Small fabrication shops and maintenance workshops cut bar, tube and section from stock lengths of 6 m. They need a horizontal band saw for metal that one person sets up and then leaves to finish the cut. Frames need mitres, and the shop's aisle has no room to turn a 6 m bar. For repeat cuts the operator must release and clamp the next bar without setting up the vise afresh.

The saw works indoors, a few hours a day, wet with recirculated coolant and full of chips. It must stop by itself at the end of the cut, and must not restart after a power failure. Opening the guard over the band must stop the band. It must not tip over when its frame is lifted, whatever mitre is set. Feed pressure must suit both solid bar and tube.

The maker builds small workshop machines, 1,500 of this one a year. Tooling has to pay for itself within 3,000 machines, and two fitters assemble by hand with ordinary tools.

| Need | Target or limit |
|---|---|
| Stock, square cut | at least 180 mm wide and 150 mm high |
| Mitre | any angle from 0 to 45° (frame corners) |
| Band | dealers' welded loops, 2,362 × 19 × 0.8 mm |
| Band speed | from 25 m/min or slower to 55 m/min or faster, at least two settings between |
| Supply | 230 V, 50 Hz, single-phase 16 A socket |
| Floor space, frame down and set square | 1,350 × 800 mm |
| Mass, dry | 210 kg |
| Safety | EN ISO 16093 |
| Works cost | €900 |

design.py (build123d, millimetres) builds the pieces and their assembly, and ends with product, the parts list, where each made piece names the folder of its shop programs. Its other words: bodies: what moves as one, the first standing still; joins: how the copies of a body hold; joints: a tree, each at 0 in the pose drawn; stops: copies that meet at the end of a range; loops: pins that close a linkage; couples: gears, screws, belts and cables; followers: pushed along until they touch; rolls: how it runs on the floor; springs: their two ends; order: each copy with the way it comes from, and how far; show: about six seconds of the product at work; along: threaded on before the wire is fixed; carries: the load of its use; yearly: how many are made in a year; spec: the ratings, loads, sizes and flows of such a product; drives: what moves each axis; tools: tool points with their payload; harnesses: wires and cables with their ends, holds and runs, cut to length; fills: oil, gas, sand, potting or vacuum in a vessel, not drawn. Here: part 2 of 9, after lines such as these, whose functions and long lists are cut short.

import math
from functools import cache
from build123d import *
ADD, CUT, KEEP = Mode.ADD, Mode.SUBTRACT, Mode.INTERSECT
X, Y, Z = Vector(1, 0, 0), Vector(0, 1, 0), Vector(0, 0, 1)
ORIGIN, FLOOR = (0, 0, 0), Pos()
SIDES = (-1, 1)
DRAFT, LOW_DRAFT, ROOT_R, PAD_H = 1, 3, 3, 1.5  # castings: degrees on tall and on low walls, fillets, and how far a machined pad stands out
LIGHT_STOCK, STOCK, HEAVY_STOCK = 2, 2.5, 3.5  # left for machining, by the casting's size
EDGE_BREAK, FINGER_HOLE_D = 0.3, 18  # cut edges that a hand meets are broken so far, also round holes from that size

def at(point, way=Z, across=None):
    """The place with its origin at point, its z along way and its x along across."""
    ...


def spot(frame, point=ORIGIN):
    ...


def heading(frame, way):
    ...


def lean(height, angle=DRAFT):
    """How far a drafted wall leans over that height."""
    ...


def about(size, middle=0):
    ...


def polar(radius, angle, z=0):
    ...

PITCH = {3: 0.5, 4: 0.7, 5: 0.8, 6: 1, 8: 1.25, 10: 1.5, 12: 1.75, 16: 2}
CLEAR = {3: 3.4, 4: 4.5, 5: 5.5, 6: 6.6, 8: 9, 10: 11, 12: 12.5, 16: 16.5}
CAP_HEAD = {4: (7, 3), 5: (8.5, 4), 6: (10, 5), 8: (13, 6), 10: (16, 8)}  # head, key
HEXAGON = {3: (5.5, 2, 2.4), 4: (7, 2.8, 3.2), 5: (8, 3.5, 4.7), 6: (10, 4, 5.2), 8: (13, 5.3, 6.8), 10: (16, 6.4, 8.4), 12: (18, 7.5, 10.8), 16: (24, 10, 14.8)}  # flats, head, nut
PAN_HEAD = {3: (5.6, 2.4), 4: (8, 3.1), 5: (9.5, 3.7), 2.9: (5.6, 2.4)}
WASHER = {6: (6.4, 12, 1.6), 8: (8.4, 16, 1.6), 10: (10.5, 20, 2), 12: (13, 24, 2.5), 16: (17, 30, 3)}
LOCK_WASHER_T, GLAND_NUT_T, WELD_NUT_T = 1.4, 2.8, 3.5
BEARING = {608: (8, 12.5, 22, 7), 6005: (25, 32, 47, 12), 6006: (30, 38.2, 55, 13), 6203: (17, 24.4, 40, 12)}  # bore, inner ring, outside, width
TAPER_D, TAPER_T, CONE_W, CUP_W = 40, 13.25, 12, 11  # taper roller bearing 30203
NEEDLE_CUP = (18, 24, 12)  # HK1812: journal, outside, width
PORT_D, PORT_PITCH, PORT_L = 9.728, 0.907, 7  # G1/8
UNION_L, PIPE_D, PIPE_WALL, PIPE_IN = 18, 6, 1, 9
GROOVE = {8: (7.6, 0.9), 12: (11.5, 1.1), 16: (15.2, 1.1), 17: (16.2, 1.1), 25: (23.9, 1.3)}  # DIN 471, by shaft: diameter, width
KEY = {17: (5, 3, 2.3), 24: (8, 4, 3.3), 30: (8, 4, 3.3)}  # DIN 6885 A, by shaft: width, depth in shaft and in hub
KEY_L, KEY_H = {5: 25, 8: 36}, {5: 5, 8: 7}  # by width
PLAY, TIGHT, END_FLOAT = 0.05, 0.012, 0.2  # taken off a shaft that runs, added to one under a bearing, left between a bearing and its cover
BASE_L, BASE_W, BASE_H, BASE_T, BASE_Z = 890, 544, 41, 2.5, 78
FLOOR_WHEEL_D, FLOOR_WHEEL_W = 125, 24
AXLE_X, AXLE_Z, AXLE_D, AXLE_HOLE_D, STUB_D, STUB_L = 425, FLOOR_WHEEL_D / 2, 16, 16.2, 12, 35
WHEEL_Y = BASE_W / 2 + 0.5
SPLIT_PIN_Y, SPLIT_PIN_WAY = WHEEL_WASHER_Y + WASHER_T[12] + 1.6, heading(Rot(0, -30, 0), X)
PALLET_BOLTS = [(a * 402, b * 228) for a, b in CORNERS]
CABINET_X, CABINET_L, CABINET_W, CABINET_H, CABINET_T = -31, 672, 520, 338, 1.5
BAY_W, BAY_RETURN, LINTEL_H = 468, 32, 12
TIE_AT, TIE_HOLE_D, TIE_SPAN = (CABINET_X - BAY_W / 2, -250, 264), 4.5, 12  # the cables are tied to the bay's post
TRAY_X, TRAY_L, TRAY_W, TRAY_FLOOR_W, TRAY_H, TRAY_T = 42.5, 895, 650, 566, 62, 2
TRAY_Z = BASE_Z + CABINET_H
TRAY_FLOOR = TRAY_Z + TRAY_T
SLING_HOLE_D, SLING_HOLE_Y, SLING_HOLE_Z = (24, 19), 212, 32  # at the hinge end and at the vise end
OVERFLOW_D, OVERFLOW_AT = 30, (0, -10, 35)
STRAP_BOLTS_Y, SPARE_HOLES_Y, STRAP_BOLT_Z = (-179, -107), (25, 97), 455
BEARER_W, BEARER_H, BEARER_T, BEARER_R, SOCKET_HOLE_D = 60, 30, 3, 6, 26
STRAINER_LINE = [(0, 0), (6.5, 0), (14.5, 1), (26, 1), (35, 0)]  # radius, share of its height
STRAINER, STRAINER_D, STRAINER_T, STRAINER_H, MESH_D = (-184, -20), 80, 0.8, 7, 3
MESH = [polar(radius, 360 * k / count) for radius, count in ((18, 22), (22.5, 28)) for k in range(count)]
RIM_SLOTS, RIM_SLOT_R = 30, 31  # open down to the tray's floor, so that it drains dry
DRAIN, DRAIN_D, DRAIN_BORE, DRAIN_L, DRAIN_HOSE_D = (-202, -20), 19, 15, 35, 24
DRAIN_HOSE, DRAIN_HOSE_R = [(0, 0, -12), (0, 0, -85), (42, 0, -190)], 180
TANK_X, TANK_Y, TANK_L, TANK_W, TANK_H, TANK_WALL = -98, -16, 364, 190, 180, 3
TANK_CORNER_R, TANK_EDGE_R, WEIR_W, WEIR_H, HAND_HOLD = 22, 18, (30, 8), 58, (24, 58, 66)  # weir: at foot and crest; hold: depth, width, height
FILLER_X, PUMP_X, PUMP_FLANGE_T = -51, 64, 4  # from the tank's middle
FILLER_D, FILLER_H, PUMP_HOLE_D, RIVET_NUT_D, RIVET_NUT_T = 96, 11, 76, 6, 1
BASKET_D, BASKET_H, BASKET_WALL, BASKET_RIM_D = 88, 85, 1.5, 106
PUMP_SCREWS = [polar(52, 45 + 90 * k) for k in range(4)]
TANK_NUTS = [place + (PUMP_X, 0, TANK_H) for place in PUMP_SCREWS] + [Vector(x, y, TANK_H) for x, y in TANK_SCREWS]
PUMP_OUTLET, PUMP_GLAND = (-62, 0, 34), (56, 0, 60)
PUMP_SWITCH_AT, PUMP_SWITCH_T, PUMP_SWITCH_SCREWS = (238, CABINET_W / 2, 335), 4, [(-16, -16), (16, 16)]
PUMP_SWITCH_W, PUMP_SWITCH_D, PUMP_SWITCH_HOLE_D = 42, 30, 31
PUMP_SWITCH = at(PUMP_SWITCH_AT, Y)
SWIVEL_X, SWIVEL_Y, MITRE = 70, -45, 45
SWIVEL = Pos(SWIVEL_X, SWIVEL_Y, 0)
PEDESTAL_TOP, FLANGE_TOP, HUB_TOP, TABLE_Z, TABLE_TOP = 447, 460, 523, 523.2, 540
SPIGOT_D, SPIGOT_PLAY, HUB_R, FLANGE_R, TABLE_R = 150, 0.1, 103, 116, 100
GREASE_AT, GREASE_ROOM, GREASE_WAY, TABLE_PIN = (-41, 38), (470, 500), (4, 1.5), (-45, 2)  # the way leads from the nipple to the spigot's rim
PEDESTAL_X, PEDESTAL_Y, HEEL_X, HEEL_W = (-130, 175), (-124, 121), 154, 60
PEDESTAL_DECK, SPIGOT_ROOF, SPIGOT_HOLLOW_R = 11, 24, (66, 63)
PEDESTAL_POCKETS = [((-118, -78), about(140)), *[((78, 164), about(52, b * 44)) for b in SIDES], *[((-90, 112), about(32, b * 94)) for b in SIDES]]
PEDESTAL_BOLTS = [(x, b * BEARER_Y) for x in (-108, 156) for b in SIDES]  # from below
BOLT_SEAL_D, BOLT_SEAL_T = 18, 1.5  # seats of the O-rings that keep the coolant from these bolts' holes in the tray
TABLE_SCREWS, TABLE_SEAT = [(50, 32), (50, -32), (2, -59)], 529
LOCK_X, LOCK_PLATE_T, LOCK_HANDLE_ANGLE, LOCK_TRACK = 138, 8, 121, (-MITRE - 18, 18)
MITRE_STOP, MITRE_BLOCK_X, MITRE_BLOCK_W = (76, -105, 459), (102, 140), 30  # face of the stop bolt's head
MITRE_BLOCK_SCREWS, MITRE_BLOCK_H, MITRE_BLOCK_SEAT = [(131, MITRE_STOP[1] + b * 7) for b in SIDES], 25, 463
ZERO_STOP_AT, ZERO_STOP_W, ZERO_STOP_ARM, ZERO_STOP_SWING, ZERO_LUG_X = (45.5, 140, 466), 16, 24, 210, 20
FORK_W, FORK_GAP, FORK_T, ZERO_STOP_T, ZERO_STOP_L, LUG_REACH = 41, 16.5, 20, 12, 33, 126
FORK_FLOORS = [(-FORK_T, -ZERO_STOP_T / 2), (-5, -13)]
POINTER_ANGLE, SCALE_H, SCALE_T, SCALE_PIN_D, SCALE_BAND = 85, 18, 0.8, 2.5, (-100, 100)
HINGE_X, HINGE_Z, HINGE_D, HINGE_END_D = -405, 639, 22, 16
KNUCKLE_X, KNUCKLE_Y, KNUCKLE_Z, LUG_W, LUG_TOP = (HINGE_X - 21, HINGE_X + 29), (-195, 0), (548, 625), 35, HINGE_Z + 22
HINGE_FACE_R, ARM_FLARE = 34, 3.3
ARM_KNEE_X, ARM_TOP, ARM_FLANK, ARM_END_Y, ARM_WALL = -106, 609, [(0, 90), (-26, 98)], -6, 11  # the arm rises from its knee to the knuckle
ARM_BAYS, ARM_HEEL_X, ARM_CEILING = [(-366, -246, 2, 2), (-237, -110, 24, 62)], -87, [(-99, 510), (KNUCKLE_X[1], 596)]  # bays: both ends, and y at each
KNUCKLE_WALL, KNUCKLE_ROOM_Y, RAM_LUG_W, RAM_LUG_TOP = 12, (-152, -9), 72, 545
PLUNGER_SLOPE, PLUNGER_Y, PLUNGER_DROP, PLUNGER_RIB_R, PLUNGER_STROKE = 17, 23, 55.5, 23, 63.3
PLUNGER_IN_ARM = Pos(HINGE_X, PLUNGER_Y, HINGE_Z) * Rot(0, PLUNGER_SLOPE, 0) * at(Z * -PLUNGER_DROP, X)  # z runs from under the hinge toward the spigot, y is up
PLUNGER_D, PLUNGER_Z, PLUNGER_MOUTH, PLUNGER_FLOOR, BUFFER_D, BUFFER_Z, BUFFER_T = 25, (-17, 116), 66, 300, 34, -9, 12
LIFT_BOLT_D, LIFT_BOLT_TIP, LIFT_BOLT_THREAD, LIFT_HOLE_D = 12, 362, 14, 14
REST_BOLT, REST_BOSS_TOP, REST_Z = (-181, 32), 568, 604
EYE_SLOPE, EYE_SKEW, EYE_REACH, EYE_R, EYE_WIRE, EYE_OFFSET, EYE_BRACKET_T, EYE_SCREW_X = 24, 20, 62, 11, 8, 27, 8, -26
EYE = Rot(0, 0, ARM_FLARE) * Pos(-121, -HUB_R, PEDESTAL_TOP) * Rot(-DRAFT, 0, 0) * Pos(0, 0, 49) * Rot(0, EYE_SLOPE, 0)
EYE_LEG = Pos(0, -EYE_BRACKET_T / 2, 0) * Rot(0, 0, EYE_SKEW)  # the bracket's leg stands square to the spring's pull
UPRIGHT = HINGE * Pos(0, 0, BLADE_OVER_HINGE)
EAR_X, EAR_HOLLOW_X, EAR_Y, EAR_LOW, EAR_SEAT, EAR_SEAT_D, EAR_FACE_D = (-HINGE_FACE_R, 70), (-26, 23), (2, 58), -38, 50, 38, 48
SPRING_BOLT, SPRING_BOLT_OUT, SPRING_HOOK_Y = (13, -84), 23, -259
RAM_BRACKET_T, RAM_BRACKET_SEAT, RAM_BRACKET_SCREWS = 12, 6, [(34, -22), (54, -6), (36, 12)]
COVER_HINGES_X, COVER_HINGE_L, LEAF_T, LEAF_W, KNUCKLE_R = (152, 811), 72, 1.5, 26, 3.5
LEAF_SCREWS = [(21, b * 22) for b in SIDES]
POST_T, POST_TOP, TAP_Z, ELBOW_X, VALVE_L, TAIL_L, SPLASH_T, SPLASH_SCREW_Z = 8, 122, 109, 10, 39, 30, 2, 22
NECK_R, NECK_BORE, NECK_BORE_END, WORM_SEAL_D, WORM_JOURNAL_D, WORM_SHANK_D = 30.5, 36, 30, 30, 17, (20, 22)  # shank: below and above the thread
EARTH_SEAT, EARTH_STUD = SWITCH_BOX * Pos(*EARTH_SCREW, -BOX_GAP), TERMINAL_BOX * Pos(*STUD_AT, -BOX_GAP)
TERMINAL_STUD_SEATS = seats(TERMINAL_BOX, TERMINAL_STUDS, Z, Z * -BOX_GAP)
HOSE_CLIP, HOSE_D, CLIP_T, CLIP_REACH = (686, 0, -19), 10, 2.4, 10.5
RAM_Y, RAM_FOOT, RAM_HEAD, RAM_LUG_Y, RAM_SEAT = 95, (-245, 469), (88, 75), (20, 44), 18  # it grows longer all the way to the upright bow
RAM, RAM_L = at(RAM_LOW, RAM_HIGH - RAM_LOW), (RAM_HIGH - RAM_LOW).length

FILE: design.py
RAM_D, RAM_BORE, ROD_D, LOWER_PIN_D, UPPER_PIN_D, ROD_EYE_W, ROD_EYE_L, RAM_FOOT_W = 45, 36, 14, 16, 12, 16, 22, 38
BARREL_Z, RAM_THREAD, RAM_PITCH, RAM_THREAD_L, GLAND_H = (32, 205), 39, 1.5, 10, 32
# The gland seals by an O-ring on a plain land, so it can be turned until its port lies over the foot's; a ring nut locks it there
LAND_D, LAND_L, LOCK_RING_THREAD, LOCK_RING_D, LOCK_RING_T = 40, 9, 42, 50, 5
SPANNER_HOLE_D, SPANNER_HOLE_L, SPANNER_HOLES = 3, 3, range(45, 360, 90)
GLAND_SHOULDER_Z, GLAND_LAND_Z, GLAND_SEAL_Z = BARREL_Z[1] + 9, BARREL_Z[1] - LAND_L + 1, BARREL_Z[1] - LAND_L / 2
BARREL_THREADS_Z = (BARREL_Z[0], BARREL_Z[1] - LAND_L)
GLAND_TIP, GLAND_ROOM_D, GLAND_ROOF_Z = BARREL_THREADS_Z[1] - RAM_THREAD_L, 31, 208  # hollow, to make room for the air cushion
LOWER_PIN, UPPER_PIN = (LOWER_PIN_D, 24, RAM_Y - RAM_LUG_Y[1], RAM_FOOT_W), (UPPER_PIN_D, 24, RAM_Y - EAR_Y[1] - RAM_BRACKET_T, ROD_EYE_W)  # size, thread, reach, width
RAM_PIN_FLATS, RAM_FLATS_Z = {12: 19, 16: 27}, (-15, 17)
RAM_PORTS_Z, PORT_FLAT, BYPASS_X = (20, 224), 21, -44
ROD_L, PISTON_H, CHECK_X, CHECK_SEAT, ROD_SEAL_Z, SEAL_RING_T = 196, 20, -9.5, 4.3, 233, 1
# The room over the piston is the reservoir: its air gives way to the rod, and the check valve and the dip tube stay under its oil
DIP_TUBE_D, DIP_TUBE_L, DIP_TUBE_IN, RAM_PORT_L, NUT_WELL = 4, 53, 8, 11, (20, 13)  # well in the foot: diameter, depth
# Near upright the cylinder has little arm. If the bow is pulled against the shut valve, a ball in the piston lets the oil by at 26 bar: 8.1 N on a seat of 2
RELIEF_X, RELIEF_SEAT_D, RELIEF_SEAT_Z, RELIEF_BORE, RELIEF_BALL_D, RELIEF_SCREW_L, RELIEF_THREAD_L = 11, 2, 3, 4.2, 3.5, 4, 7
RELIEF_WIRE, RELIEF_COILS, RELIEF_SPRING_D, RELIEF_FREE = 0.5, 8, 4, 15  # 1.86 N/mm
RELIEF_BALL_Z = RELIEF_SEAT_Z + math.sqrt(RELIEF_BALL_D ** 2 - RELIEF_SEAT_D ** 2) / 2
RELIEF_SPRING_Z = (RELIEF_BALL_Z + math.sqrt(RELIEF_BALL_D ** 2 - (RELIEF_SPRING_D - 2 * RELIEF_WIRE) ** 2) / 2, PISTON_H - RELIEF_SCREW_L)
FILL_PORT = RAM * at((PORT_FLAT, 0, RAM_PORTS_Z[1]), X)
ROD_TIP, ROD_GROOVE, PISTON_GROOVE, OIL_WAY = -ROD_L - PISTON_H - 16, (17.3, 2.7), (31, 4), (3, -13)  # grooves: diameter, width; way: diameter, x
PISTON = RAM * Pos(0, 0, RAM_L - ROD_L - PISTON_H)
NEEDLE_DROP, PISTON_SEAL_Z, RAM_END_PLAY = 40, 13, 0.2
FEED_VALVE_Z = RAM_PORTS_Z[1] - NEEDLE_DROP - VALVE_L / 2 + PORT_L
FEED_VALVE = RAM * at((BYPASS_X, 0, FEED_VALVE_Z), -X, -Z)
NEEDLE = RAM * Pos(BYPASS_X, 0, RAM_PORTS_Z[1])
UNIONS = [FEED_VALVE * at((VALVE_L / 2, 0, 0), X), RAM * at((-PORT_FLAT, 0, RAM_PORTS_Z[0]), -X)]
BYPASS_R, BYPASS_LOOP = 12, [(BYPASS_X, 47), (BYPASS_X - 34, 29), (BYPASS_X - 34, 0), (PIPE_IN - PORT_FLAT - UNION_L, 0)]
BYPASS = [(BYPASS_X, 0, FEED_VALVE_Z - VALVE_L / 2 - UNION_L + PIPE_IN), *[(x, 0, RAM_PORTS_Z[0] + z) for x, z in BYPASS_LOOP]]

# ---- Balance spring, from the bolt on the pivot arm to the eye bolt
SPRING_FROM = spot(UPRIGHT, (SPRING_BOLT[0], SPRING_HOOK_Y, SPRING_BOLT[1]))
SPRING_TO = spot(SWIVEL * EYE * EYE_LEG, (-EYE_REACH, -EYE_OFFSET, 0))
SPRING = at(SPRING_FROM, SPRING_TO - SPRING_FROM, Z)


# ======== Features

def outline(corners):
    """A sketch through corners (x, y), or (x, y, radius) where they are rounded."""
    with BuildSketch() as sketch:
        with BuildLine():
            Polyline(*[corner[:2] for corner in corners], close=True)
        make_face()
        for x, y, radius in (corner for corner in corners if len(corner) > 2):
            fillet(sketch.vertices().sort_by_distance((x, y, 0))[0], radius)
    return sketch.sketch


def oblong(x, y, *radius):
    return [(x[0], y[0], *radius), (x[1], y[0], *radius), (x[1], y[1], *radius), (x[0], y[1], *radius)]


def symmetric(half):
    """The corners of an outline, from those on one side of its x axis."""
    return [(x, -y, *radius) for x, y, *radius in half] + half[::-1]


def slot(start, end, width):
    start, end = Vector(start), Vector(end)
    with BuildSketch() as sketch:
        SlotCenterPoint((start + end) / 2, end, width)
    return sketch.sketch


def bent(line, thickness, radii=None):
    """The section of a sheet whose middle follows line, with that inside radius at all bends, or with a list of them."""
    radii = [0, *radii, 0] if isinstance(radii, list) else [radii or thickness] * len(line)
    points = [Vector(point) for point in line]
    ways = [(b - a).normalized() for a, b in zip(points, points[1:])]
    faces = {1: [], -1: []}
    for point, radius, before, after in zip(points, radii, ways[:1] + ways, ways + ways[-1:]):
        shift, turning = Z.cross(before + after) * (thickness / 2 / (1 + before.dot(after))), before.cross(after).Z
        for side, face in faces.items():
            corner = tuple(point + shift * side)[:2]
            face.append((*corner, radius + thickness * (side * turning < 0)) if abs(turning) > 1e-6 else corner)
    return outline(faces[1] + faces[-1][::-1])


def prism(axis, shape, span, mode=ADD, taper=0, frame=Pos()):
    """Extrudes a sketch or a list of corners over span; its two coordinates are the other axes in their order."""
    plane, way = {"X": (Plane.YZ, X), "Y": (Plane.XZ, Y), "Z": (Plane.XY, Z)}[axis]
    sketch = outline(shape) if isinstance(shape, list) else shape
    length = span[1] - span[0]
    extrude(frame * Pos(way * span[0]) * plane.location * sketch, abs(length), dir=heading(frame, way * length).normalized(), taper=taper, mode=mode)


def drafted(axis, shape, span, angle=DRAFT, edge=0, mode=ADD, frame=Pos()):
    """A cast prism that narrows toward the second end of span, where its edge is rounded."""
    way = heading(frame, {"X": X, "Y": Y, "Z": Z}[axis] * (span[1] - span[0]))
    with BuildPart() as form:
        prism(axis, shape, span, frame=frame)
        foot, *walls, _ = form.faces().sort_by(Axis(ORIGIN, way))
        draft(walls, Plane(foot.center(), z_dir=way), angle)
        if edge:
            fillet(form.faces().sort_by(Axis(ORIGIN, way))[-1].edges(), edge)
    add(form.part, mode=mode)


def parted(axis, shape, span, parting, angle=DRAFT, edge=0):
    """A cast prism that narrows both ways from the parting."""
    with BuildPart() as form:
        for end in span:
            drafted(axis, shape, (parting, end), angle, edge)
    add(form.part)


def cast_boss(diameter, top, way, height, angle=LOW_DRAFT, mode=ADD):
    """A cone whose top of that diameter lies at top and looks along way."""
    turned([(0, 0), (diameter / 2, 0), (diameter / 2 + lean(height, angle), -height), (0, -height)], mode, at(top, way))


def kinks(part, edges, inside=False):
    """Those of the edges that are sharp outside corners, or sharp inside ones."""
    def sharp(edge):
        sides = [(face.normal_at(edge @ 0.5), rim[edge]) for face, rim in rims if edge in rim]
        (left, border), (right, _) = sides[0], sides[-1]
        return (left - right).length > 0.1 and (left.cross(right).dot(border % 0.5) < 0) == inside

    rims = [(face, {edge: edge for edge in face.edges()}) for face in part.faces()]  # each edge, as it runs round that face
    return [edge for edge in edges if sharp(edge)]


def hollows(part, edges):
    return kinks(part, edges, True)


def roots(builder):
    """The sharp inside corners that the last feature made."""
    fresh = [edge.center() for edge in builder.edges(Select.NEW) or builder.edges(Select.LAST)]
    return hollows(builder.part, [edge for edge in builder.edges() if edge.center() in fresh])


def deburred(panel, thickness):
    """A sheet that is too large or too thin for the tumbler; its cut edges are brushed on both sides."""
    with BuildPart() as sheet:
        add(panel)
        rims = [edge for edge in sheet.edges() if edge.length > (math.pi * FINGER_HOLE_D if edge.is_closed else thickness + 0.1)]
        chamfer(kinks(sheet.part, rims), EDGE_BREAK)
    return sheet.part


def face_off(point, way):
    """Machines away all that stands that way of the plane through point."""
    split(bisect_by=Plane(point, z_dir=way), keep=Keep.BOTTOM)


def block(x, y, z, mode=ADD, frame=Pos()):
    with Locations(frame * Pos(sum(x) / 2, sum(y) / 2, sum(z) / 2)):
        Box(abs(x[1] - x[0]), abs(y[1] - y[0]), abs(z[1] - z[0]), mode=mode)


def bosses(diameter, places, way, length, mode=ADD):
    with Locations(*[at(place, way) for place in places]):
        Cylinder(diameter / 2, length, align=(Align.CENTER, Align.CENTER, Align.MIN), mode=mode)


def holes(diameter, places, way, depth):
    bosses(diameter, places, way, depth, CUT)


def disc(diameter, z, mode=ADD):
    bosses(diameter, [(0, 0, min(z))], Z, abs(z[1] - z[0]), mode)


def turned(profile, mode=ADD, frame=Pos(), arc=360):
    """Revolves corners (radius, z) about the frame's z."""
    sketch = outline(profile) if isinstance(profile, list) else profile
    revolve(frame * Plane.XZ.location * sketch, Axis(spot(frame), heading(frame, Z)), arc, mode=mode)


def stepped(start, *steps, ease=0.5):
    """The profile of a shaft from start through steps (diameter, end), chamfered at both ends."""
    corners, z = [], start
    for diameter, end in steps:
        corners, z = corners + [(diameter / 2, z), (diameter / 2, end)], end
    first, last = corners[0][0], corners[-1][0]
    return [(0, start), (first - ease, start), (first, start + ease), *corners[1:-1], (last, z - ease), (last - ease, z), (0, z)]


def relief(size, shoulder, way, pitch=None):
    """The groove DIN 76 B in which a thread ends, as (diameter, span): it runs that way from the shoulder."""
    pitch = pitch or PITCH[size]
    return round(size - 1.5 * pitch - 0.01, 1), sorted((shoulder, shoulder + way * 2 * pitch))


def threaded(size, shoulder, tip, pitch=None):
    """The steps of a shaft's threaded end with its relief."""
    neck, (low, high) = relief(size, shoulder, math.copysign(1, tip - shoulder), pitch)
    return [(neck, high), (size, tip)] if tip > shoulder else [(size, low), (neck, high)]


def clip_groove(shaft, z):
    diameter, width = GROOVE[shaft]
    turned(oblong((diameter / 2, shaft), (z, z + width)), CUT)


def hexagon(flats, z, mode=ADD, frame=Pos()):
    prism("Z", [tuple(polar(flats / math.sqrt(3), 60 * k))[:2] for k in range(6)], z, mode, frame=frame)


def flange(start, end, height, thickness, frame=Pos()):
    """Folds up the edge start-end of a floor that lies on z = 0, to the left of that edge."""
    start, end = Vector(start), Vector(end)
    section = bent([(-0.5, thickness / 2), (1.5 * thickness, thickness / 2), (1.5 * thickness, height)], thickness)
    prism("Z", section, (0, (end - start).length), frame=frame * at(end, start - end, (end - start).cross(Z)))


def piped(points, radius, diameter, bore=0):
    """Sweeps a rod or tube along points, with bends of that radius."""
    with BuildLine() as path:
        FilletPolyline(*points, radius=radius)
    with BuildSketch(Plane(points[0], z_dir=Vector(points[1]) - Vector(points[0]))) as section:
        Circle(diameter / 2)
        if bore:
            Circle(bore / 2, mode=CUT)
    sweep(section.sketch, path.wire())


def keyseat(diameter, middle, side=1):
    width, sunk, _ = KEY[diameter]
    prism("Y", slot(*[(0, z) for z in about(KEY_L[width] - width, middle)], width), (side * (diameter / 2 - sunk), side * diameter), CUT)


def keyway(diameter, z, side=1):
    width, _, depth = KEY[diameter]
    block(about(width), (0, side * (diameter / 2 + depth)), z, CUT)


def key_place(diameter, middle, side=1):
    return at((0, side * (diameter / 2 - KEY[diameter][1]), middle), Y * side, Z)


# ======== Standard parts

def shank(size, length):
    turned([(0, 0), (size / 2, 0), (size / 2, 0.5 - length), (size / 2 - 0.5, -length), (0, -length)])


@cache
def make_cap_screw(size, length):
    head, key = CAP_HEAD[size]
    with BuildPart() as screw:
        turned([(0, 0), (head / 2, 0), (head / 2, 0.9 * size), (head / 2 - 0.1 * size, size), (0, size)])
        shank(size, length)
        hexagon(key, (0.45 * size, size), CUT)
    return screw.part


def hexagon_head(flats, height):
    hexagon(flats, (0, height))
    turned([(0, 0), (0.49 * flats, 0), (0.6 * flats, 0.08 * flats), (0.6 * flats, height - 0.08 * flats), (0.49 * flats, height), (0, height)], KEEP)


@cache
def make_hex_bolt(size, length):
    with BuildPart() as bolt:
        hexagon_head(*HEXAGON[size][:2])
        shank(size, length)
    return bolt.part


@cache
def make_nut(size, height=None):
    height = height or HEXAGON[size][2]
    with BuildPart() as nut:
        hexagon_head(HEXAGON[size][0], height)
        disc(size, (0, height), CUT)
    return nut.part


@cache
def make_weld_nut():
    """DIN 928, M4."""
    with BuildPart() as nut:
        block(about(7), about(7), (0, WELD_NUT_T))
        disc(4, (0, WELD_NUT_T), CUT)
    return nut.part


@cache
def make_gland_nut():
    with BuildPart() as nut:
        hexagon(19, (0, GLAND_NUT_T))
        disc(16, (0, GLAND_NUT_T), CUT)
    return nut.part


def make_lock_nut():
    with BuildPart() as nut:
        add(make_nut(10))
        turned([(5, 8.4), (7.5, 8.4), (7.5, 11.4, 1.1), (5, 11.4)])
    return nut.part


@cache
def make_pan_screw(size, length):
    head, height = PAN_HEAD[size]
    with BuildPart() as screw:
        turned([(0, 0), (head / 2, 0), (head / 2, height, 0.55 * height), (0, height)])
        shank(size, length)
        for angle in (0, 90):
            block(about(0.5 * head), about(0.12 * head), (0.4 * height, height), CUT, Rot(0, 0, angle))
    return screw.part


@cache
def make_countersunk_screw(size, length):
    with BuildPart() as screw:
        turned([(0, 0), (1.12 * size, 0), (0, -1.12 * size)])
        shank(size, length)
        hexagon(0.62 * size, (-0.4 * size, 0), CUT)
    return screw.part


@cache
def make_set_screw(size, length):
    with BuildPart() as screw:
        shank(size, length)
        hexagon(size / 2, (-size / 2, 0), CUT)
    return screw.part


@cache
def make_ring(bore, outside, height):
    with BuildPart() as ring:
        disc(outside, (0, height))
        disc(bore, (0, height), CUT)
    return ring.part


def make_washer(size):
    return make_ring(*WASHER[size])


def make_inner_ring(number):
    bore, between, _, width = BEARING[number]
    return make_ring(bore, between, width)


@cache
def make_outer_ring(number):
    _, between, outside, width = BEARING[number]
    inner, outer = between / 2 + 0.1, outside / 2
    with BuildPart() as ring:
        turned([(inner, 0.3), (outer - 2, 0.3), (outer - 2, 0), (outer, 0, 0.3), (outer, width, 0.3), (outer - 2, width), (outer - 2, width - 0.3), (inner, width - 0.3)])
    return ring.part


@cache
def make_taper_cup():
    with BuildPart() as cup:
        turned([(15.5, 0), (TAPER_D / 2, 0, 1), (TAPER_D / 2, CUP_W), (18, CUP_W)])
    return cup.part


@cache
def make_taper_cone():
    """With its rollers and their cage; its cup's back lies on z = 0."""
    bore, front = WORM_JOURNAL_D / 2, TAPER_T - CONE_W
    with BuildPart() as cone:
        turned([(bore, front), (11.5, front), (11.5, 2.2), (15.95, 2.2), (17.95, CUP_W), (14, CUP_W), (14, TAPER_T), (bore, TAPER_T)])
    return cone.part


def make_needle_cup():
    """With its needles."""
    journal, outside, width = NEEDLE_CUP
    with BuildPart() as cup:
        turned([((journal + PLAY) / 2, 0), (outside / 2, 0, 0.8), (outside / 2, width, 0.8), ((journal + PLAY) / 2, width)])
    return cup.part


@cache
def make_circlip(groove, outside, thickness):
    with BuildPart() as clip:
        disc(outside, (0, thickness))
        disc(groove, (0, thickness), CUT)
        block(about(0.16 * groove), (-outside, 0), (0, thickness), CUT)
    return clip.part


@cache
def make_key(width):
    with BuildPart() as key:
        with BuildSketch():
            SlotOverall(KEY_L[width], width)
        extrude(amount=KEY_H[width])
    return key.part


@cache
def make_spring_pin(diameter, length):
    with BuildPart() as pin:
        disc(diameter, about(length))
        disc(0.6 * diameter, about(length), CUT)
        block((0, diameter), about(0.4), about(length), CUT)
    return pin.part


@cache
def make_dowel(diameter, length):
    with BuildPart() as pin:
        turned(stepped(0, (diameter, length), ease=diameter / 10))
    return pin.part


@cache
def make_shaft_seal(bore, outside):
    lip, rim = bore / 2, outside / 2
    with BuildPart() as seal:
        turned([(lip + 1.5, 0), (rim - 0.5, 0), (rim, 0.7), (rim, 7), (rim - 1.8, 7), (rim - 1.8, 2), (lip + 2.4, 2), (lip + 2.4, 6.6), (lip + 1.5, 6.6), (lip, 5.2), (lip, 4.8), (lip + 1.5, 2)])
    return seal.part


@cache
def make_o_ring(bore, cord):
    with BuildPart() as ring:
        Torus((bore + cord) / 2, cord / 2)
    return ring.part


@cache
def make_grooved_pin():
    """ISO 8746, with a round head."""
    with BuildPart() as pin:
        turned([(0, -6), (SCALE_PIN_D / 2, -6), (SCALE_PIN_D / 2, 0), (2.3, 0), (2.3, 1.6, 1.5), (0, 1.6)])
    return pin.part


@cache
def make_grease_nipple():
    """DIN 71412 A, M6."""
    with BuildPart() as nipple:
        turned([(0, -5.5), (2.6, -5.5), (3, -5), (3, 3), (2.4, 5), (3.25, 7.5, 1), (2, 10), (0, 10)])
        hexagon(7, (0, 3))
        disc(2, (-5.5, 9), CUT)
    return nipple.part


@cache
def make_clinch_stud(length):
    with BuildPart() as stud:
        turned([(0, 0), (2, 0), (2, length - 0.5), (1.5, length), (0, length)])
    return stud.part


@cache
def make_split_pin():
    with BuildPart() as pin:
        disc(2.8, (-19, 7.6))
        with Locations(at((0, 0, 10), Y)):
            Torus(2.8, 0.9)
        for side, length in ((1, 12), (-1, 7)):
            bosses(1.6, [(0, 0, -17.5)], (side * 0.6, 0, -1), length + 1.5)
    return pin.part


@cache
def make_lever_stud():
    with BuildPart() as stud:
        turned(stepped(-35, (10, 0), (18, 2), (13, 19), (6, 29), (10, 36)))
        hexagon(14, (2, 11))
        hexagon(4, (32, 36), CUT)
    return stud.part


@cache
def make_lever_handle():
    with BuildPart() as handle:
        for x, z, width, height in [(4, 25, 11, 13), (24, 31, 11, 12), (58, 41, 13, 10), (72, 44, 14, 9), (78, 46, 10, 7)]:
            with BuildSketch(Plane((x, 0, z), x_dir=Y, z_dir=X)):
                RectangleRounded(width, height, 3)
        loft()
        turned([(0, 11), (10, 11), (10.5, 23), (8.5, 32, 1), (0, 32)])
        turned([(0, 11), (6.6, 11), (6.6, 19.2), (3.1, 19.2), (3.1, 28.9), (5.1, 28.9), (5.1, 36), (0, 36)], CUT)
    return handle.part


def lobes(diameter, count, z):
    with BuildSketch() as star:
        Circle(diameter / 2)
        with PolarLocations(0.6 * diameter, count):
            Circle(0.18 * diameter, mode=CUT)
        fillet(star.vertices(), 0.06 * diameter)
    prism("Z", star.sketch, z)


def make_star_knob():
    with BuildPart() as knob:
        lobes(56, 6, (16, 34))
        fillet(knob.edges().group_by(Axis.Z)[-1], 2)
        disc(22, (0, 16))
        shank(10, 30)
    return knob.part


def fluted(diameter, z):
    """A round grip with a rounded top and straight flutes."""
    turned([(0, z[0]), (diameter / 2, z[0]), (diameter / 2, z[1], 2), (0, z[1])])
    holes(diameter / 12, [polar(0.52 * diameter, 15 * (k + 0.5), z[0]) for k in range(24)], Z, z[1] - z[0])


@cache
def make_knurled_knob():
    with BuildPart() as knob:
        fluted(22, (2, 10))
        disc(13, (0, 2))
        shank(6, 8)
    return knob.part


@cache
def make_hinge_leaf(length, width, offset, fixed, screwed=False):
    """One leaf of a butt hinge; the fixed one has the outer knuckles and the pin."""
    middle = about(length / 3 + (0.2 if fixed else 0))
    with BuildPart() as leaf:
        block((0, width), about(LEAF_T, offset), about(length))
        disc(2 * KNUCKLE_R, about(length))
        for z in [middle] if fixed else [(-length / 2, middle[0]), (middle[1], length / 2)]:
            block(about(2 * KNUCKLE_R + 1), about(2 * KNUCKLE_R + 1), z, CUT)
        disc(4 if fixed else 4.1, about(length), ADD if fixed else CUT)
        if screwed:
            holes(CLEAR[5], [(x, -KNUCKLE_R, z) for x, z in LEAF_SCREWS], Y, 2 * KNUCKLE_R)
    return leaf.part


@cache
def make_valve_body():
    """Mini ball valve G1/8 along x: male at -x, female at +x."""
    along = at(ORIGIN, X)
    with BuildPart() as body:
        turned(stepped(-VALVE_L / 2, (PORT_D, PORT_L - VALVE_L / 2), (16, VALVE_L / 2 - 1)), frame=along)
        hexagon(17, (10, VALVE_L / 2), frame=along)
        hexagon(17, (PORT_L - VALVE_L / 2, -7.5), frame=along)
        disc(10, (0, 15.5))
        holes(6, [(-VALVE_L / 2, 0, 0)], X, VALVE_L)
        holes(PORT_D, [(VALVE_L / 2, 0, 0)], -X, PORT_L + 0.5)
        Sphere(4.35, mode=CUT)
        disc(5.2, (0, 16), CUT)
    return body.part


@cache
def make_valve_handle():
    with BuildPart() as handle:
        Sphere(4.2)
        disc(5, (0, 17))
        holes(6, [(-5, 0, 0)], X, 10)
        with BuildSketch(Plane.XY.offset(15.8)):
            Circle(5)
            SlotOverall(22, 5.5)
        extrude(amount=9.2)
    return handle.part


@cache
def make_union():
    """Compression fitting, G1/8 to pipe of 6."""
    with BuildPart() as union:
        turned(stepped(-PORT_L, (PORT_D, UNION_L - 1)))
        hexagon(14, (0, 5))
        hexagon(12, (8, UNION_L))
        disc(4, (-PORT_L, UNION_L), CUT)
        disc(PIPE_D, (UNION_L - PIPE_IN, UNION_L), CUT)
    return union.part


@cache
def make_cable_gland():
    with BuildPart() as gland:
        turned([(0, -8), (8, -8), (8, 0), (7.6, 0), (7.6, 5.5), (10.6, 5.5), (10.6, 19), (7.6, 25), (0, 25)])
        hexagon(19, (0, 3.5))
        disc(8, (-8, 25), CUT)
    return gland.part


@cache
def make_p_clip(bundle):
    """Its screw stands on the origin, and what it holds runs along y."""
    middle = (bundle / 2 + CLIP_REACH, -5, (bundle + CLIP_T) / 2)
    with BuildPart() as clip:
        block((-5, middle[0]), about(10), (0, CLIP_T))
        bosses(bundle + CLIP_T, [middle], Y, 10)
        holes(bundle, [middle], Y, 10)
        disc(CLEAR[4], (0, CLIP_T), CUT)
    return clip.part


# ======== Stand and coolant tank

def base_panel():
    x, y = BASE_L / 2 - 2 * BASE_T, BASE_W / 2 - 2 * BASE_T
    rim = [(-x, -y), (x, -y), (x, y), (-x, y)]
    with BuildPart() as base:
        block((-x, x), (-y, y), (-BASE_T, 0))
        for start, end in zip(rim, rim[1:] + rim[:1]):
            relief = (Vector(end) - Vector(start)).normalized()
            flange(Vector(start) + relief, Vector(end) - relief, BASE_H, BASE_T, Rot(180, 0, 0))
        holes(AXLE_HOLE_D, [(a * AXLE_X, -BASE_W / 2, AXLE_Z - BASE_Z) for a in SIDES], Y, BASE_W)
        holes(CLEAR[8], PALLET_BOLTS, -Z, BASE_T)
    return base.part


def make_base():
    return deburred(base_panel(), BASE_T)


@cache
def make_axle():
    with BuildPart() as axle:
        turned(stepped(-WHEEL_Y - STUB_L, (STUB_D - 0.2, -WHEEL_Y), (AXLE_D, WHEEL_Y), (STUB_D - 0.2, WHEEL_Y + STUB_L), ease=1))
        holes(3.2, [(-STUB_D, 0, b * SPLIT_PIN_Y) for b in SIDES], X, 2 * STUB_D)
    return axle.part

@cache
def make_floor_wheel():
    rim, width = FLOOR_WHEEL_D / 2, FLOOR_WHEEL_W
    side = [(STUB_D / 2, 0), (13, 0), (14, 4), (rim - 11, 4), (rim - 8, 0), (rim, 0, 5)]
    with BuildPart() as wheel:
        turned(side + [(r, width - z, *rounded) for r, z, *rounded in side[::-1]])
    return wheel.part


def cabinet_end_panel():
    end, front, post = (CABINET_L - CABINET_T) / 2, (CABINET_T - CABINET_W) / 2, (BAY_W + CABINET_T) / 2
    with BuildPart() as panel:
        prism("Z", bent([(post, front + BAY_RETURN), (post, front), (end, front), (end, CABINET_W / 2)], CABINET_T), about(CABINET_H))
        holes(TIE_HOLE_D, [(BAY_W / 2, TIE_AT[1], z) for z in about(TIE_SPAN, BASE_Z + CABINET_H / 2 - TIE_AT[2])], X, CABINET_T)
    return panel.part


@cache
def make_cabinet_end():
    return deburred(cabinet_end_panel(), CABINET_T)


def make_cabinet_back():
    switch, *studs = (Pos(-CABINET_X, -CABINET_W / 2, -BASE_Z) * place for place in (PUMP_SWITCH, EARTH_STUD, *TERMINAL_STUD_SEATS))
    with BuildPart() as panel:
        block(about(CABINET_L - 2 * CABINET_T), (-CABINET_T, 0), (0, CABINET_H))
        holes(PUMP_SWITCH_HOLE_D, [spot(switch)], -Y, CABINET_T)
        holes(CLEAR[4], [spot(switch, place) for place in PUMP_SWITCH_SCREWS], -Y, CABINET_T)
        holes(4, [spot(stud) for stud in studs], Y, CABINET_T)
    return panel.part


def lintel_panel():
    with BuildPart() as lintel:
        prism("X", bent([(CABINET_T / 2, -LINTEL_H), (CABINET_T / 2, -CABINET_T / 2), (BAY_RETURN, -CABINET_T / 2)], CABINET_T), about(BAY_W))
    return lintel.part


def make_lintel():
    return deburred(lintel_panel(), CABINET_T)


@cache
def make_bearer():
    """Box tube under the tray that takes the pedestal's bolts; a socket reaches them through its underside."""
    bolts = [(SWIVEL_X + x - CABINET_X, 0) for x, y in PEDESTAL_BOLTS if y > 0]
    with BuildPart() as bearer:
        for wall, mode in ((0, ADD), (BEARER_T, CUT)):
            prism("X", oblong(about(BEARER_W - 2 * wall), (wall - BEARER_H, -wall), BEARER_R - wall), about(CABINET_L - 2 * CABINET_T), mode)
        holes(CLEAR[10], bolts, -Z, BEARER_T)
        holes(SOCKET_HOLE_D, [(x, y, -BEARER_H) for x, y in bolts], Z, BEARER_T)
    return bearer.part


def tray_panel():
    top, floor = TRAY_W / 2 - 1, TRAY_FLOOR_W / 2 - 1
    with BuildPart() as tray:
        prism("X", bent([(-top, TRAY_H - 1), (-floor, TRAY_T / 2), (floor, TRAY_T / 2), (top, TRAY_H - 1)], TRAY_T), about(TRAY_L - 2 * TRAY_T, TRAY_X))
        holes(CLEAR[10], [spot(SWIVEL, place) for place in PEDESTAL_BOLTS], Z, TRAY_T)
        holes(DRAIN_BORE, [DRAIN], Z, TRAY_T)
        holes(CLEAR[6], [STRAINER], Z, TRAY_T)
    return tray.part


def make_tray():
    return deburred(tray_panel(), TRAY_T)


def tray_end(hole):
    prism("X", [(-TRAY_W / 2, TRAY_H), (-TRAY_FLOOR_W / 2, 0, 4), (TRAY_FLOOR_W / 2, 0, 4), (TRAY_W / 2, TRAY_H)], (0, TRAY_T))
    holes(hole, [(0, b * SLING_HOLE_Y, SLING_HOLE_Z) for b in SIDES], X, TRAY_T)


def hinge_end_panel():
    with BuildPart() as end:
        tray_end(SLING_HOLE_D[0])
        holes(OVERFLOW_D, [OVERFLOW_AT], X, TRAY_T)
    return end.part


def make_tray_hinge_end():
    return deburred(hinge_end_panel(), TRAY_T)


def vise_end_panel():
    with BuildPart() as end:
        tray_end(SLING_HOLE_D[1])
        holes(CLEAR[8], [(0, y, STRAP_BOLT_Z - TRAY_Z) for y in STRAP_BOLTS_Y + SPARE_HOLES_Y], X, TRAY_T)
    return end.part


def make_tray_vise_end():
    return deburred(vise_end_panel(), TRAY_T)


def make_drain_pipe():
    return make_ring(DRAIN_BORE, DRAIN_D, DRAIN_L)


def strainer_section():
    return bent([(r, share * STRAINER_H + STRAINER_T / 2) for r, share in [*STRAINER_LINE, (STRAINER_D / 2, 0)]], STRAINER_T, 2.5)


def make_strainer():
    with BuildPart() as strainer:
        turned(strainer_section())
        holes(CLEAR[6], [ORIGIN], Z, STRAINER_T)
        holes(MESH_D, MESH, Z, STRAINER_H + STRAINER_T)
        with BuildSketch():
            with PolarLocations(STRAINER_D / 2, RIM_SLOTS):
                SlotOverall(STRAINER_D - 2 * RIM_SLOT_R, MESH_D)
        extrude(amount=STRAINER_H, mode=CUT)
    return strainer.part


def make_drain_hose():
    with BuildPart() as hose:
        piped(DRAIN_HOSE, DRAIN_HOSE_R, DRAIN_HOSE_D, DRAIN_D - 1)
    return hose.part


def make_hose_clamp():
    """DIN 3017, drawn tight."""
    worm = (-9, -DRAIN_HOSE_D / 2 - 4.5, 0)
    with BuildPart() as clamp:
        disc(DRAIN_HOSE_D + 1, about(9))
        bosses(9, [worm], X, 16)
        hexagon(7, (16, 22), frame=at(worm, X))
        disc(DRAIN_HOSE_D - 0.4, about(9), CUT)
    return clamp.part


def make_filter_basket():
    """Hangs in the tank's neck and keeps back the chips that pass the strainer."""
    top, low = BASKET_D / 2, BASKET_D / 2 - lean(BASKET_H, 2)
    with BuildPart() as basket:
        turned([(0, -BASKET_H), (low, -BASKET_H, 4), (top, 0), (BASKET_RIM_D / 2, 0), (BASKET_RIM_D / 2, 3, 1), (top - BASKET_WALL, 3, 2), (low - BASKET_WALL, BASKET_WALL - BASKET_H, 2.5), (0, BASKET_WALL - BASKET_H)])
        with BuildSketch(Plane.XY.offset(-4)):
            with PolarLocations(low, 48, 3.75):
                Rectangle(10, 1)
        extrude(amount=12 - BASKET_H, mode=CUT)
    return basket.part


def tank_body(inset, neck=FILLER_H):
    """The tank's outside, or what lies inset from it; the mould parts at half its height."""
    with BuildPart() as body:
        for end in (inset, TANK_H - inset):
            drafted("Z", oblong(about(TANK_L - 2 * inset), about(TANK_W - 2 * inset), TANK_CORNER_R - inset), (TANK_H / 2, end), edge=TANK_EDGE_R - inset)
        weir = [(-40, -5), (-40, inset), (-WEIR_W[0] / 2 - inset, inset, 10 - inset), (-WEIR_W[1] / 2 - inset, WEIR_H + inset, 3 + inset)]  # keeps the chips from the pump
        prism("Y", weir + [(-x, *rest) for x, *rest in weir[::-1]], about(TANK_W), CUT)
        for a in SIDES:  # hand holds
            drafted("Z", oblong(about(2 * (HAND_HOLD[0] + inset), a * TANK_L / 2), about(HAND_HOLD[1] + 2 * inset), 12 + inset), (0, HAND_HOLD[2] + inset), 2, 8 + inset, CUT)
        fillet(kinks(body.part, body.edges()), 6 - inset)
        cast_boss(FILLER_D - 2 * inset - 2 * lean(neck, 2), (FILLER_X, 0, TANK_H + neck), Z, neck + inset, 2)
        fillet(roots(body), 3 + inset)
    return body.part


def make_tank():
    with BuildPart() as tank:
        add(tank_body(0))
        add(tank_body(TANK_WALL), mode=CUT)
        holes(PUMP_HOLE_D, [(PUMP_X, 0, TANK_H)], -Z, TANK_WALL)
        holes(RIVET_NUT_D, TANK_NUTS, -Z, TANK_WALL)
    return tank.part


@cache
def make_rivet_nut():
    """M4, as it is set: its neck is folded behind the tank's wall."""
    body, fold = RIVET_NUT_D / 2, -TANK_WALL - 0.1
    with BuildPart() as nut:
        turned([(2.35, RIVET_NUT_T), (4.5, RIVET_NUT_T), (4.5, 0), (body, 0), (body, fold), (4, fold - 0.6), (body, fold - 1.2), (body, -8.7), (2, -8.7), (2, -4.2), (2.35, -4.2)])
    return nut.part


def make_pump():
    with BuildPart() as pump:
        prism("Z", oblong(about(76), about(70), 18), (0, 68))
        prism("Z", oblong(about(50), (-52, 0), 4), (0, 72))  # terminal box
        with BuildSketch(Plane.XY.offset(38)) as seam:  # where the cap meets the housing
            add(outline(oblong(about(80), about(110))))
            for corners in (oblong(about(75), about(69), 17.5), oblong(about(49), (-51.5, 0), 3.5)):
                add(outline(corners), mode=CUT)
        extrude(seam.sketch, 0.8, mode=CUT)
        for y in (-2, 10, 22):
            block(about(44), about(5, y + 5), (68, 73))
        turned([(0, -165), (35, -165), (35, -140), (16, -132), (16, 0), (60, 0), (60, PUMP_FLANGE_T), (0, PUMP_FLANGE_T)])
        bosses(8, [PUMP_OUTLET], X, 30)
        bosses(11, [PUMP_GLAND], -X, 20)
        hexagon(16, (3, 11), frame=at(PUMP_GLAND, -X))
        holes(5, [PUMP_OUTLET], X, 64)
        disc(10, (-165, PUMP_OUTLET[2] + 4), CUT)
        holes(CLEAR[4], PUMP_SCREWS, Z, PUMP_FLANGE_T)
    return pump.part


def make_pump_switch():
    with BuildPart() as switch:
        prism("Z", oblong(about(PUMP_SWITCH_W), about(PUMP_SWITCH_W), 3), (0, PUMP_SWITCH_T))
        disc(PUMP_SWITCH_D, (-38, 0))
        disc(6.1, (-10, PUMP_SWITCH_T), CUT)
        holes(CLEAR[4], PUMP_SWITCH_SCREWS, Z, PUMP_SWITCH_T)
    return switch.part


def make_pump_switch_knob():
    with BuildPart() as knob:
        turned(stepped(-10, (6, 4.2), (22, 8)))
        prism("Z", slot((-8, 8), (8, -8), 7), (7, 20), taper=3)
    return knob.part


# ======== Swivel

def pedestal_solid():
    (left, right), (front, back), (stop_x, stop_y, stop_z) = PEDESTAL_X, PEDESTAL_Y, ZERO_STOP_AT
    deck, pads, fork = PEDESTAL_TOP - PAD_H, PEDESTAL_TOP + STOCK, about(FORK_W + 14, stop_x)
    with BuildPart() as pedestal:
        drafted("Z", [(left, front, 14), (right, front, 6), (right, back, 6), (fork[1], back, 6), (fork[1], stop_y + 17, 6), (fork[0], stop_y + 17, 6), (fork[0], back, 6), (left, back, 14)],
                (TRAY_FLOOR - HEAVY_STOCK, deck), 2, 2)
        drafted("Z", oblong(about(FORK_W, stop_x), about(FORK_T, stop_y), 6), (deck, stop_z + 11), 2, 4)  # fork of the zero stop
        drafted("Z", oblong((HEEL_X - 2, right - 7), about(HEEL_W), 4), (deck, FLANGE_TOP + STOCK), LOW_DRAFT)  # heel of the lock plate
        cast_boss(2 * FLANGE_R - 6, Z * pads, Z, pads - deck, 10)  # thrust face
        cast_boss(SPIGOT_D + 2 * STOCK, Z * (TABLE_Z + HEAVY_STOCK), Z, TABLE_Z + HEAVY_STOCK - pads, DRAFT)
        fillet(hollows(pedestal.part, pedestal.edges()), ROOT_R)
        drafted("Z", oblong(MITRE_BLOCK_X, about(MITRE_BLOCK_W - 4, MITRE_STOP[1]), 3), (deck, pads), 10)
        fillet(roots(pedestal), 2)
    return pedestal.part


def spigot_cut():
    """The section that is turned off the spigot and its thrust face."""
    spigot, (low, high), over = (SPIGOT_D - SPIGOT_PLAY) / 2, GREASE_ROOM, TABLE_Z + 2 * HEAVY_STOCK
    return [(0, TABLE_Z), (spigot - 1.5, TABLE_Z), (spigot, TABLE_Z - 1.5), (spigot, high), (spigot - 0.5, high - 1), (spigot - 0.5, low + 1), (spigot, low),
            (spigot, PEDESTAL_TOP), (FLANGE_R, PEDESTAL_TOP), (FLANGE_R, over), (0, over)]


def pedestal_core():
    """The hollows in its underside"""
    deep = TRAY_FLOOR - 5
    with BuildPart() as core:
        turned([(0, deep), (SPIGOT_HOLLOW_R[0], deep), (SPIGOT_HOLLOW_R[1], TABLE_Z - SPIGOT_ROOF, 8), (0, TABLE_Z - SPIGOT_ROOF)])
        for x, y in PEDESTAL_POCKETS:
            drafted("Z", oblong(x, y, 10), (deep, PEDESTAL_TOP - PEDESTAL_DECK), LOW_DRAFT, 4)
    return core.part


def make_pedestal():
    (stop_x, stop_y, stop_z), grease = ZERO_STOP_AT, Vector(GREASE_AT)
    with BuildPart() as pedestal:
        add(pedestal_solid())
        add(pedestal_core(), mode=CUT)
        face_off(Z * TRAY_FLOOR, -Z)
        turned(spigot_cut(), CUT)
        block((HEEL_X - 5, PEDESTAL_X[1]), about(HEEL_W), (FLANGE_TOP, TABLE_Z), CUT)
        block(about(50, sum(MITRE_BLOCK_X) / 2), about(MITRE_BLOCK_W, MITRE_STOP[1]), (PEDESTAL_TOP, TABLE_Z), CUT)
        prism("Z", slot(grease, grease.normalized() * SPIGOT_D / 2, GREASE_WAY[0]), (TABLE_Z - GREASE_WAY[1], TABLE_Z), CUT)
        for y, floor in FORK_FLOORS:  # the fork's gap, with a seat for each side
            prism("Z", oblong(about(FORK_GAP), (y, FORK_T), 6), (floor, 20), CUT, frame=Pos(ZERO_STOP_AT))
        holes(6, [(stop_x - FORK_W, stop_y, stop_z)], X, 2 * FORK_W)
        for diameter, depth in ((10, 23), (BOLT_SEAL_D, BOLT_SEAL_T)):
            holes(diameter, [(x, y, TRAY_FLOOR) for x, y in PEDESTAL_BOLTS], Z, depth)
        holes(10, [(x, y, TABLE_Z) for x, y in TABLE_SCREWS], -Z, 20)
        holes(6, [(*TABLE_PIN, TABLE_Z)], -Z, 30)
        holes(10, [(LOCK_X, 0, PEDESTAL_TOP)], -Z, 30)
        holes(6, [(x, y, PEDESTAL_TOP) for x, y in MITRE_BLOCK_SCREWS], -Z, 15)
        holes(LIFT_HOLE_D, [spot(PLUNGER_IN_ARM, Z * LIFT_BOLT_TIP)], heading(PLUNGER_IN_ARM, Z), SPIGOT_ROOF)  # takes the lift bolt
    return pedestal.part


def swivel_arm_solid():
    """The arm as it is drawn from the sand, full down to its sole."""
    sole, top, high, front = PEDESTAL_TOP - HEAVY_STOCK, HUB_TOP + STOCK, HUB_TOP - PAD_H, KNUCKLE_X[1] - 10
    spread, side, flange, track = lean(KNUCKLE_Z[0] - sole), HUB_R + lean(HEAVY_STOCK), FLANGE_TOP - PAD_H, FLANGE_TOP + STOCK
    with BuildPart() as arm:
        drafted("Z", [(0, -side), *ARM_FLANK, (front, ARM_END_Y), (front, lean(front, ARM_FLARE) - side)], (sole, LUG_TOP))
        prism("Y", [(0, sole), (0, high), (ARM_KNEE_X, high, 60), (front, ARM_TOP), (front, sole)], about(300), KEEP)
        fillet([edge for edge in arm.edges() if edge.bounding_box().min.Z > high - 1 and edge.bounding_box().size.X > 5], 4)
        with BuildPart():  # knuckle of the hinge
            drafted("Z", oblong((KNUCKLE_X[0] - spread, KNUCKLE_X[1] + spread), (KNUCKLE_Y[0] - 4 - spread, 4 + spread), 8), (sole, LUG_TOP + 1))
            prism("Y", [(KNUCKLE_X[0] - 30, sole), (KNUCKLE_X[1] + 30, sole), (KNUCKLE_X[1] - 3, LUG_TOP, 12), (KNUCKLE_X[0] + 3, LUG_TOP, 18)], about(500), KEEP)
            prism("X", [(KNUCKLE_Y[0] + LUG_W - 1.5, LUG_TOP), (KNUCKLE_Y[0] + LUG_W, KNUCKLE_Z[1], 4), (-LUG_W, KNUCKLE_Z[1], 4), (1.5 - LUG_W, LUG_TOP)], about(100, HINGE_X), CUT)
        fillet(roots(arm), ROOT_R)
        cast_boss(25, (*REST_BOLT, REST_BOSS_TOP + STOCK), Z, 48, 7)
        fillet(roots(arm), ROOT_R)
        with BuildPart():  # rib for the plunger; the lug of the cylinder's lower pin hangs from it
            rib = PLUNGER_RIB_R
            prism("Z", [(-2 * rib, -150), (rib + lean(150), -150), (rib - lean(rib), rib, rib - 1), (-2 * rib, rib)], (PLUNGER_MOUTH - STOCK, PLUNGER_FLOOR), frame=PLUNGER_IN_ARM)
            face_off(Z * sole, -Z)
        turned([(0, sole), (FLANGE_R, sole), (FLANGE_R - 0.5, flange), (HUB_R, flange, 2), (HUB_R - 1.2, top), (0, top)])
        with BuildPart():  # track of the lock plate
            turned([(0, flange), (FLANGE_R - 0.5, flange), (FLANGE_R - 0.7, track), (HUB_R, track, 2), (HUB_R - 0.3, track + 4), (0, track + 4)])
            drafted("Z", [(0, 0), *[tuple(polar(2 * FLANGE_R, angle))[:2] for angle in LOCK_TRACK]], (flange, track + 5), 10, mode=KEEP)
        drafted("Z", oblong((-2, ZERO_LUG_X + STOCK), (90, LUG_REACH), 4), (sole, FLANGE_TOP + 11), 2, 2)  # lugs for the two stop bolts
        drafted("Z", oblong((MITRE_STOP[0] - 22, MITRE_STOP[0] + STOCK), (-114, -60), 4), (sole, FLANGE_TOP + 6), 2, 2, frame=Rot(0, 0, -MITRE))
        cast_boss(SPIGOT_D - 2 * STOCK, Z * top, Z, top - sole, -1.5, CUT)
    return arm.part


def swivel_arm_core():
    """The room under the arm and in it"""
    (rear, front), (foot_x, foot_z), deep = KNUCKLE_X, RAM_FOOT, PEDESTAL_TOP - 20
    with BuildPart() as core:
        for x0, x1, y0, y1 in ARM_BAYS:
            with BuildPart() as bay:
                prism("Z", [*[(x, ARM_WALL - HUB_R + lean(x, ARM_FLARE), 8) for x in (x0, x1)], (x1, y1, 8), (x0, y0, 8)], (deep, LUG_TOP))
                prism("Y", [(ARM_CEILING[0][0], deep), *ARM_CEILING, (front, deep)], about(300), KEEP)
                fillet(bay.faces().sort_by(Axis.Z)[-1].edges(), ROOT_R)
        prism("Z", oblong(*[(3 - PLUNGER_RIB_R, HUB_R)] * 2, PLUNGER_RIB_R - 3), (0, LIFT_BOLT_TIP), CUT, frame=PLUNGER_IN_ARM)
        prism("Y", [(ARM_HEEL_X, deep), (ARM_HEEL_X, PEDESTAL_TOP - HEAVY_STOCK), (front + 5, KNUCKLE_Z[0], 20), (rear - 8, KNUCKLE_Z[0]), (rear - 8, deep)], (-210, 110))
        drafted("Z", oblong((rear + KNUCKLE_WALL, front - KNUCKLE_WALL), KNUCKLE_ROOM_Y, 8), (KNUCKLE_Z[0], KNUCKLE_Z[1] - KNUCKLE_WALL), edge=5)
        prism("Y", [(foot_x + 2 - RAM_LUG_W / 2, RAM_LUG_TOP), (foot_x - 15, foot_z - 17, 14), (foot_x + 15, foot_z - 17, 14), (foot_x - 2 + RAM_LUG_W / 2, RAM_LUG_TOP)], (RAM_LUG_Y[0], 50), CUT)
    return core.part


def plunger_bores():
    """Diameter and end of the buffer's seat, the plunger's bore and the bolt's guide."""
    return [(BUFFER_D + 2, PLUNGER_MOUTH), (PLUNGER_D, PLUNGER_FLOOR), (CLEAR[LIFT_BOLT_D], LIFT_BOLT_TIP + LIFT_BOLT_D)]
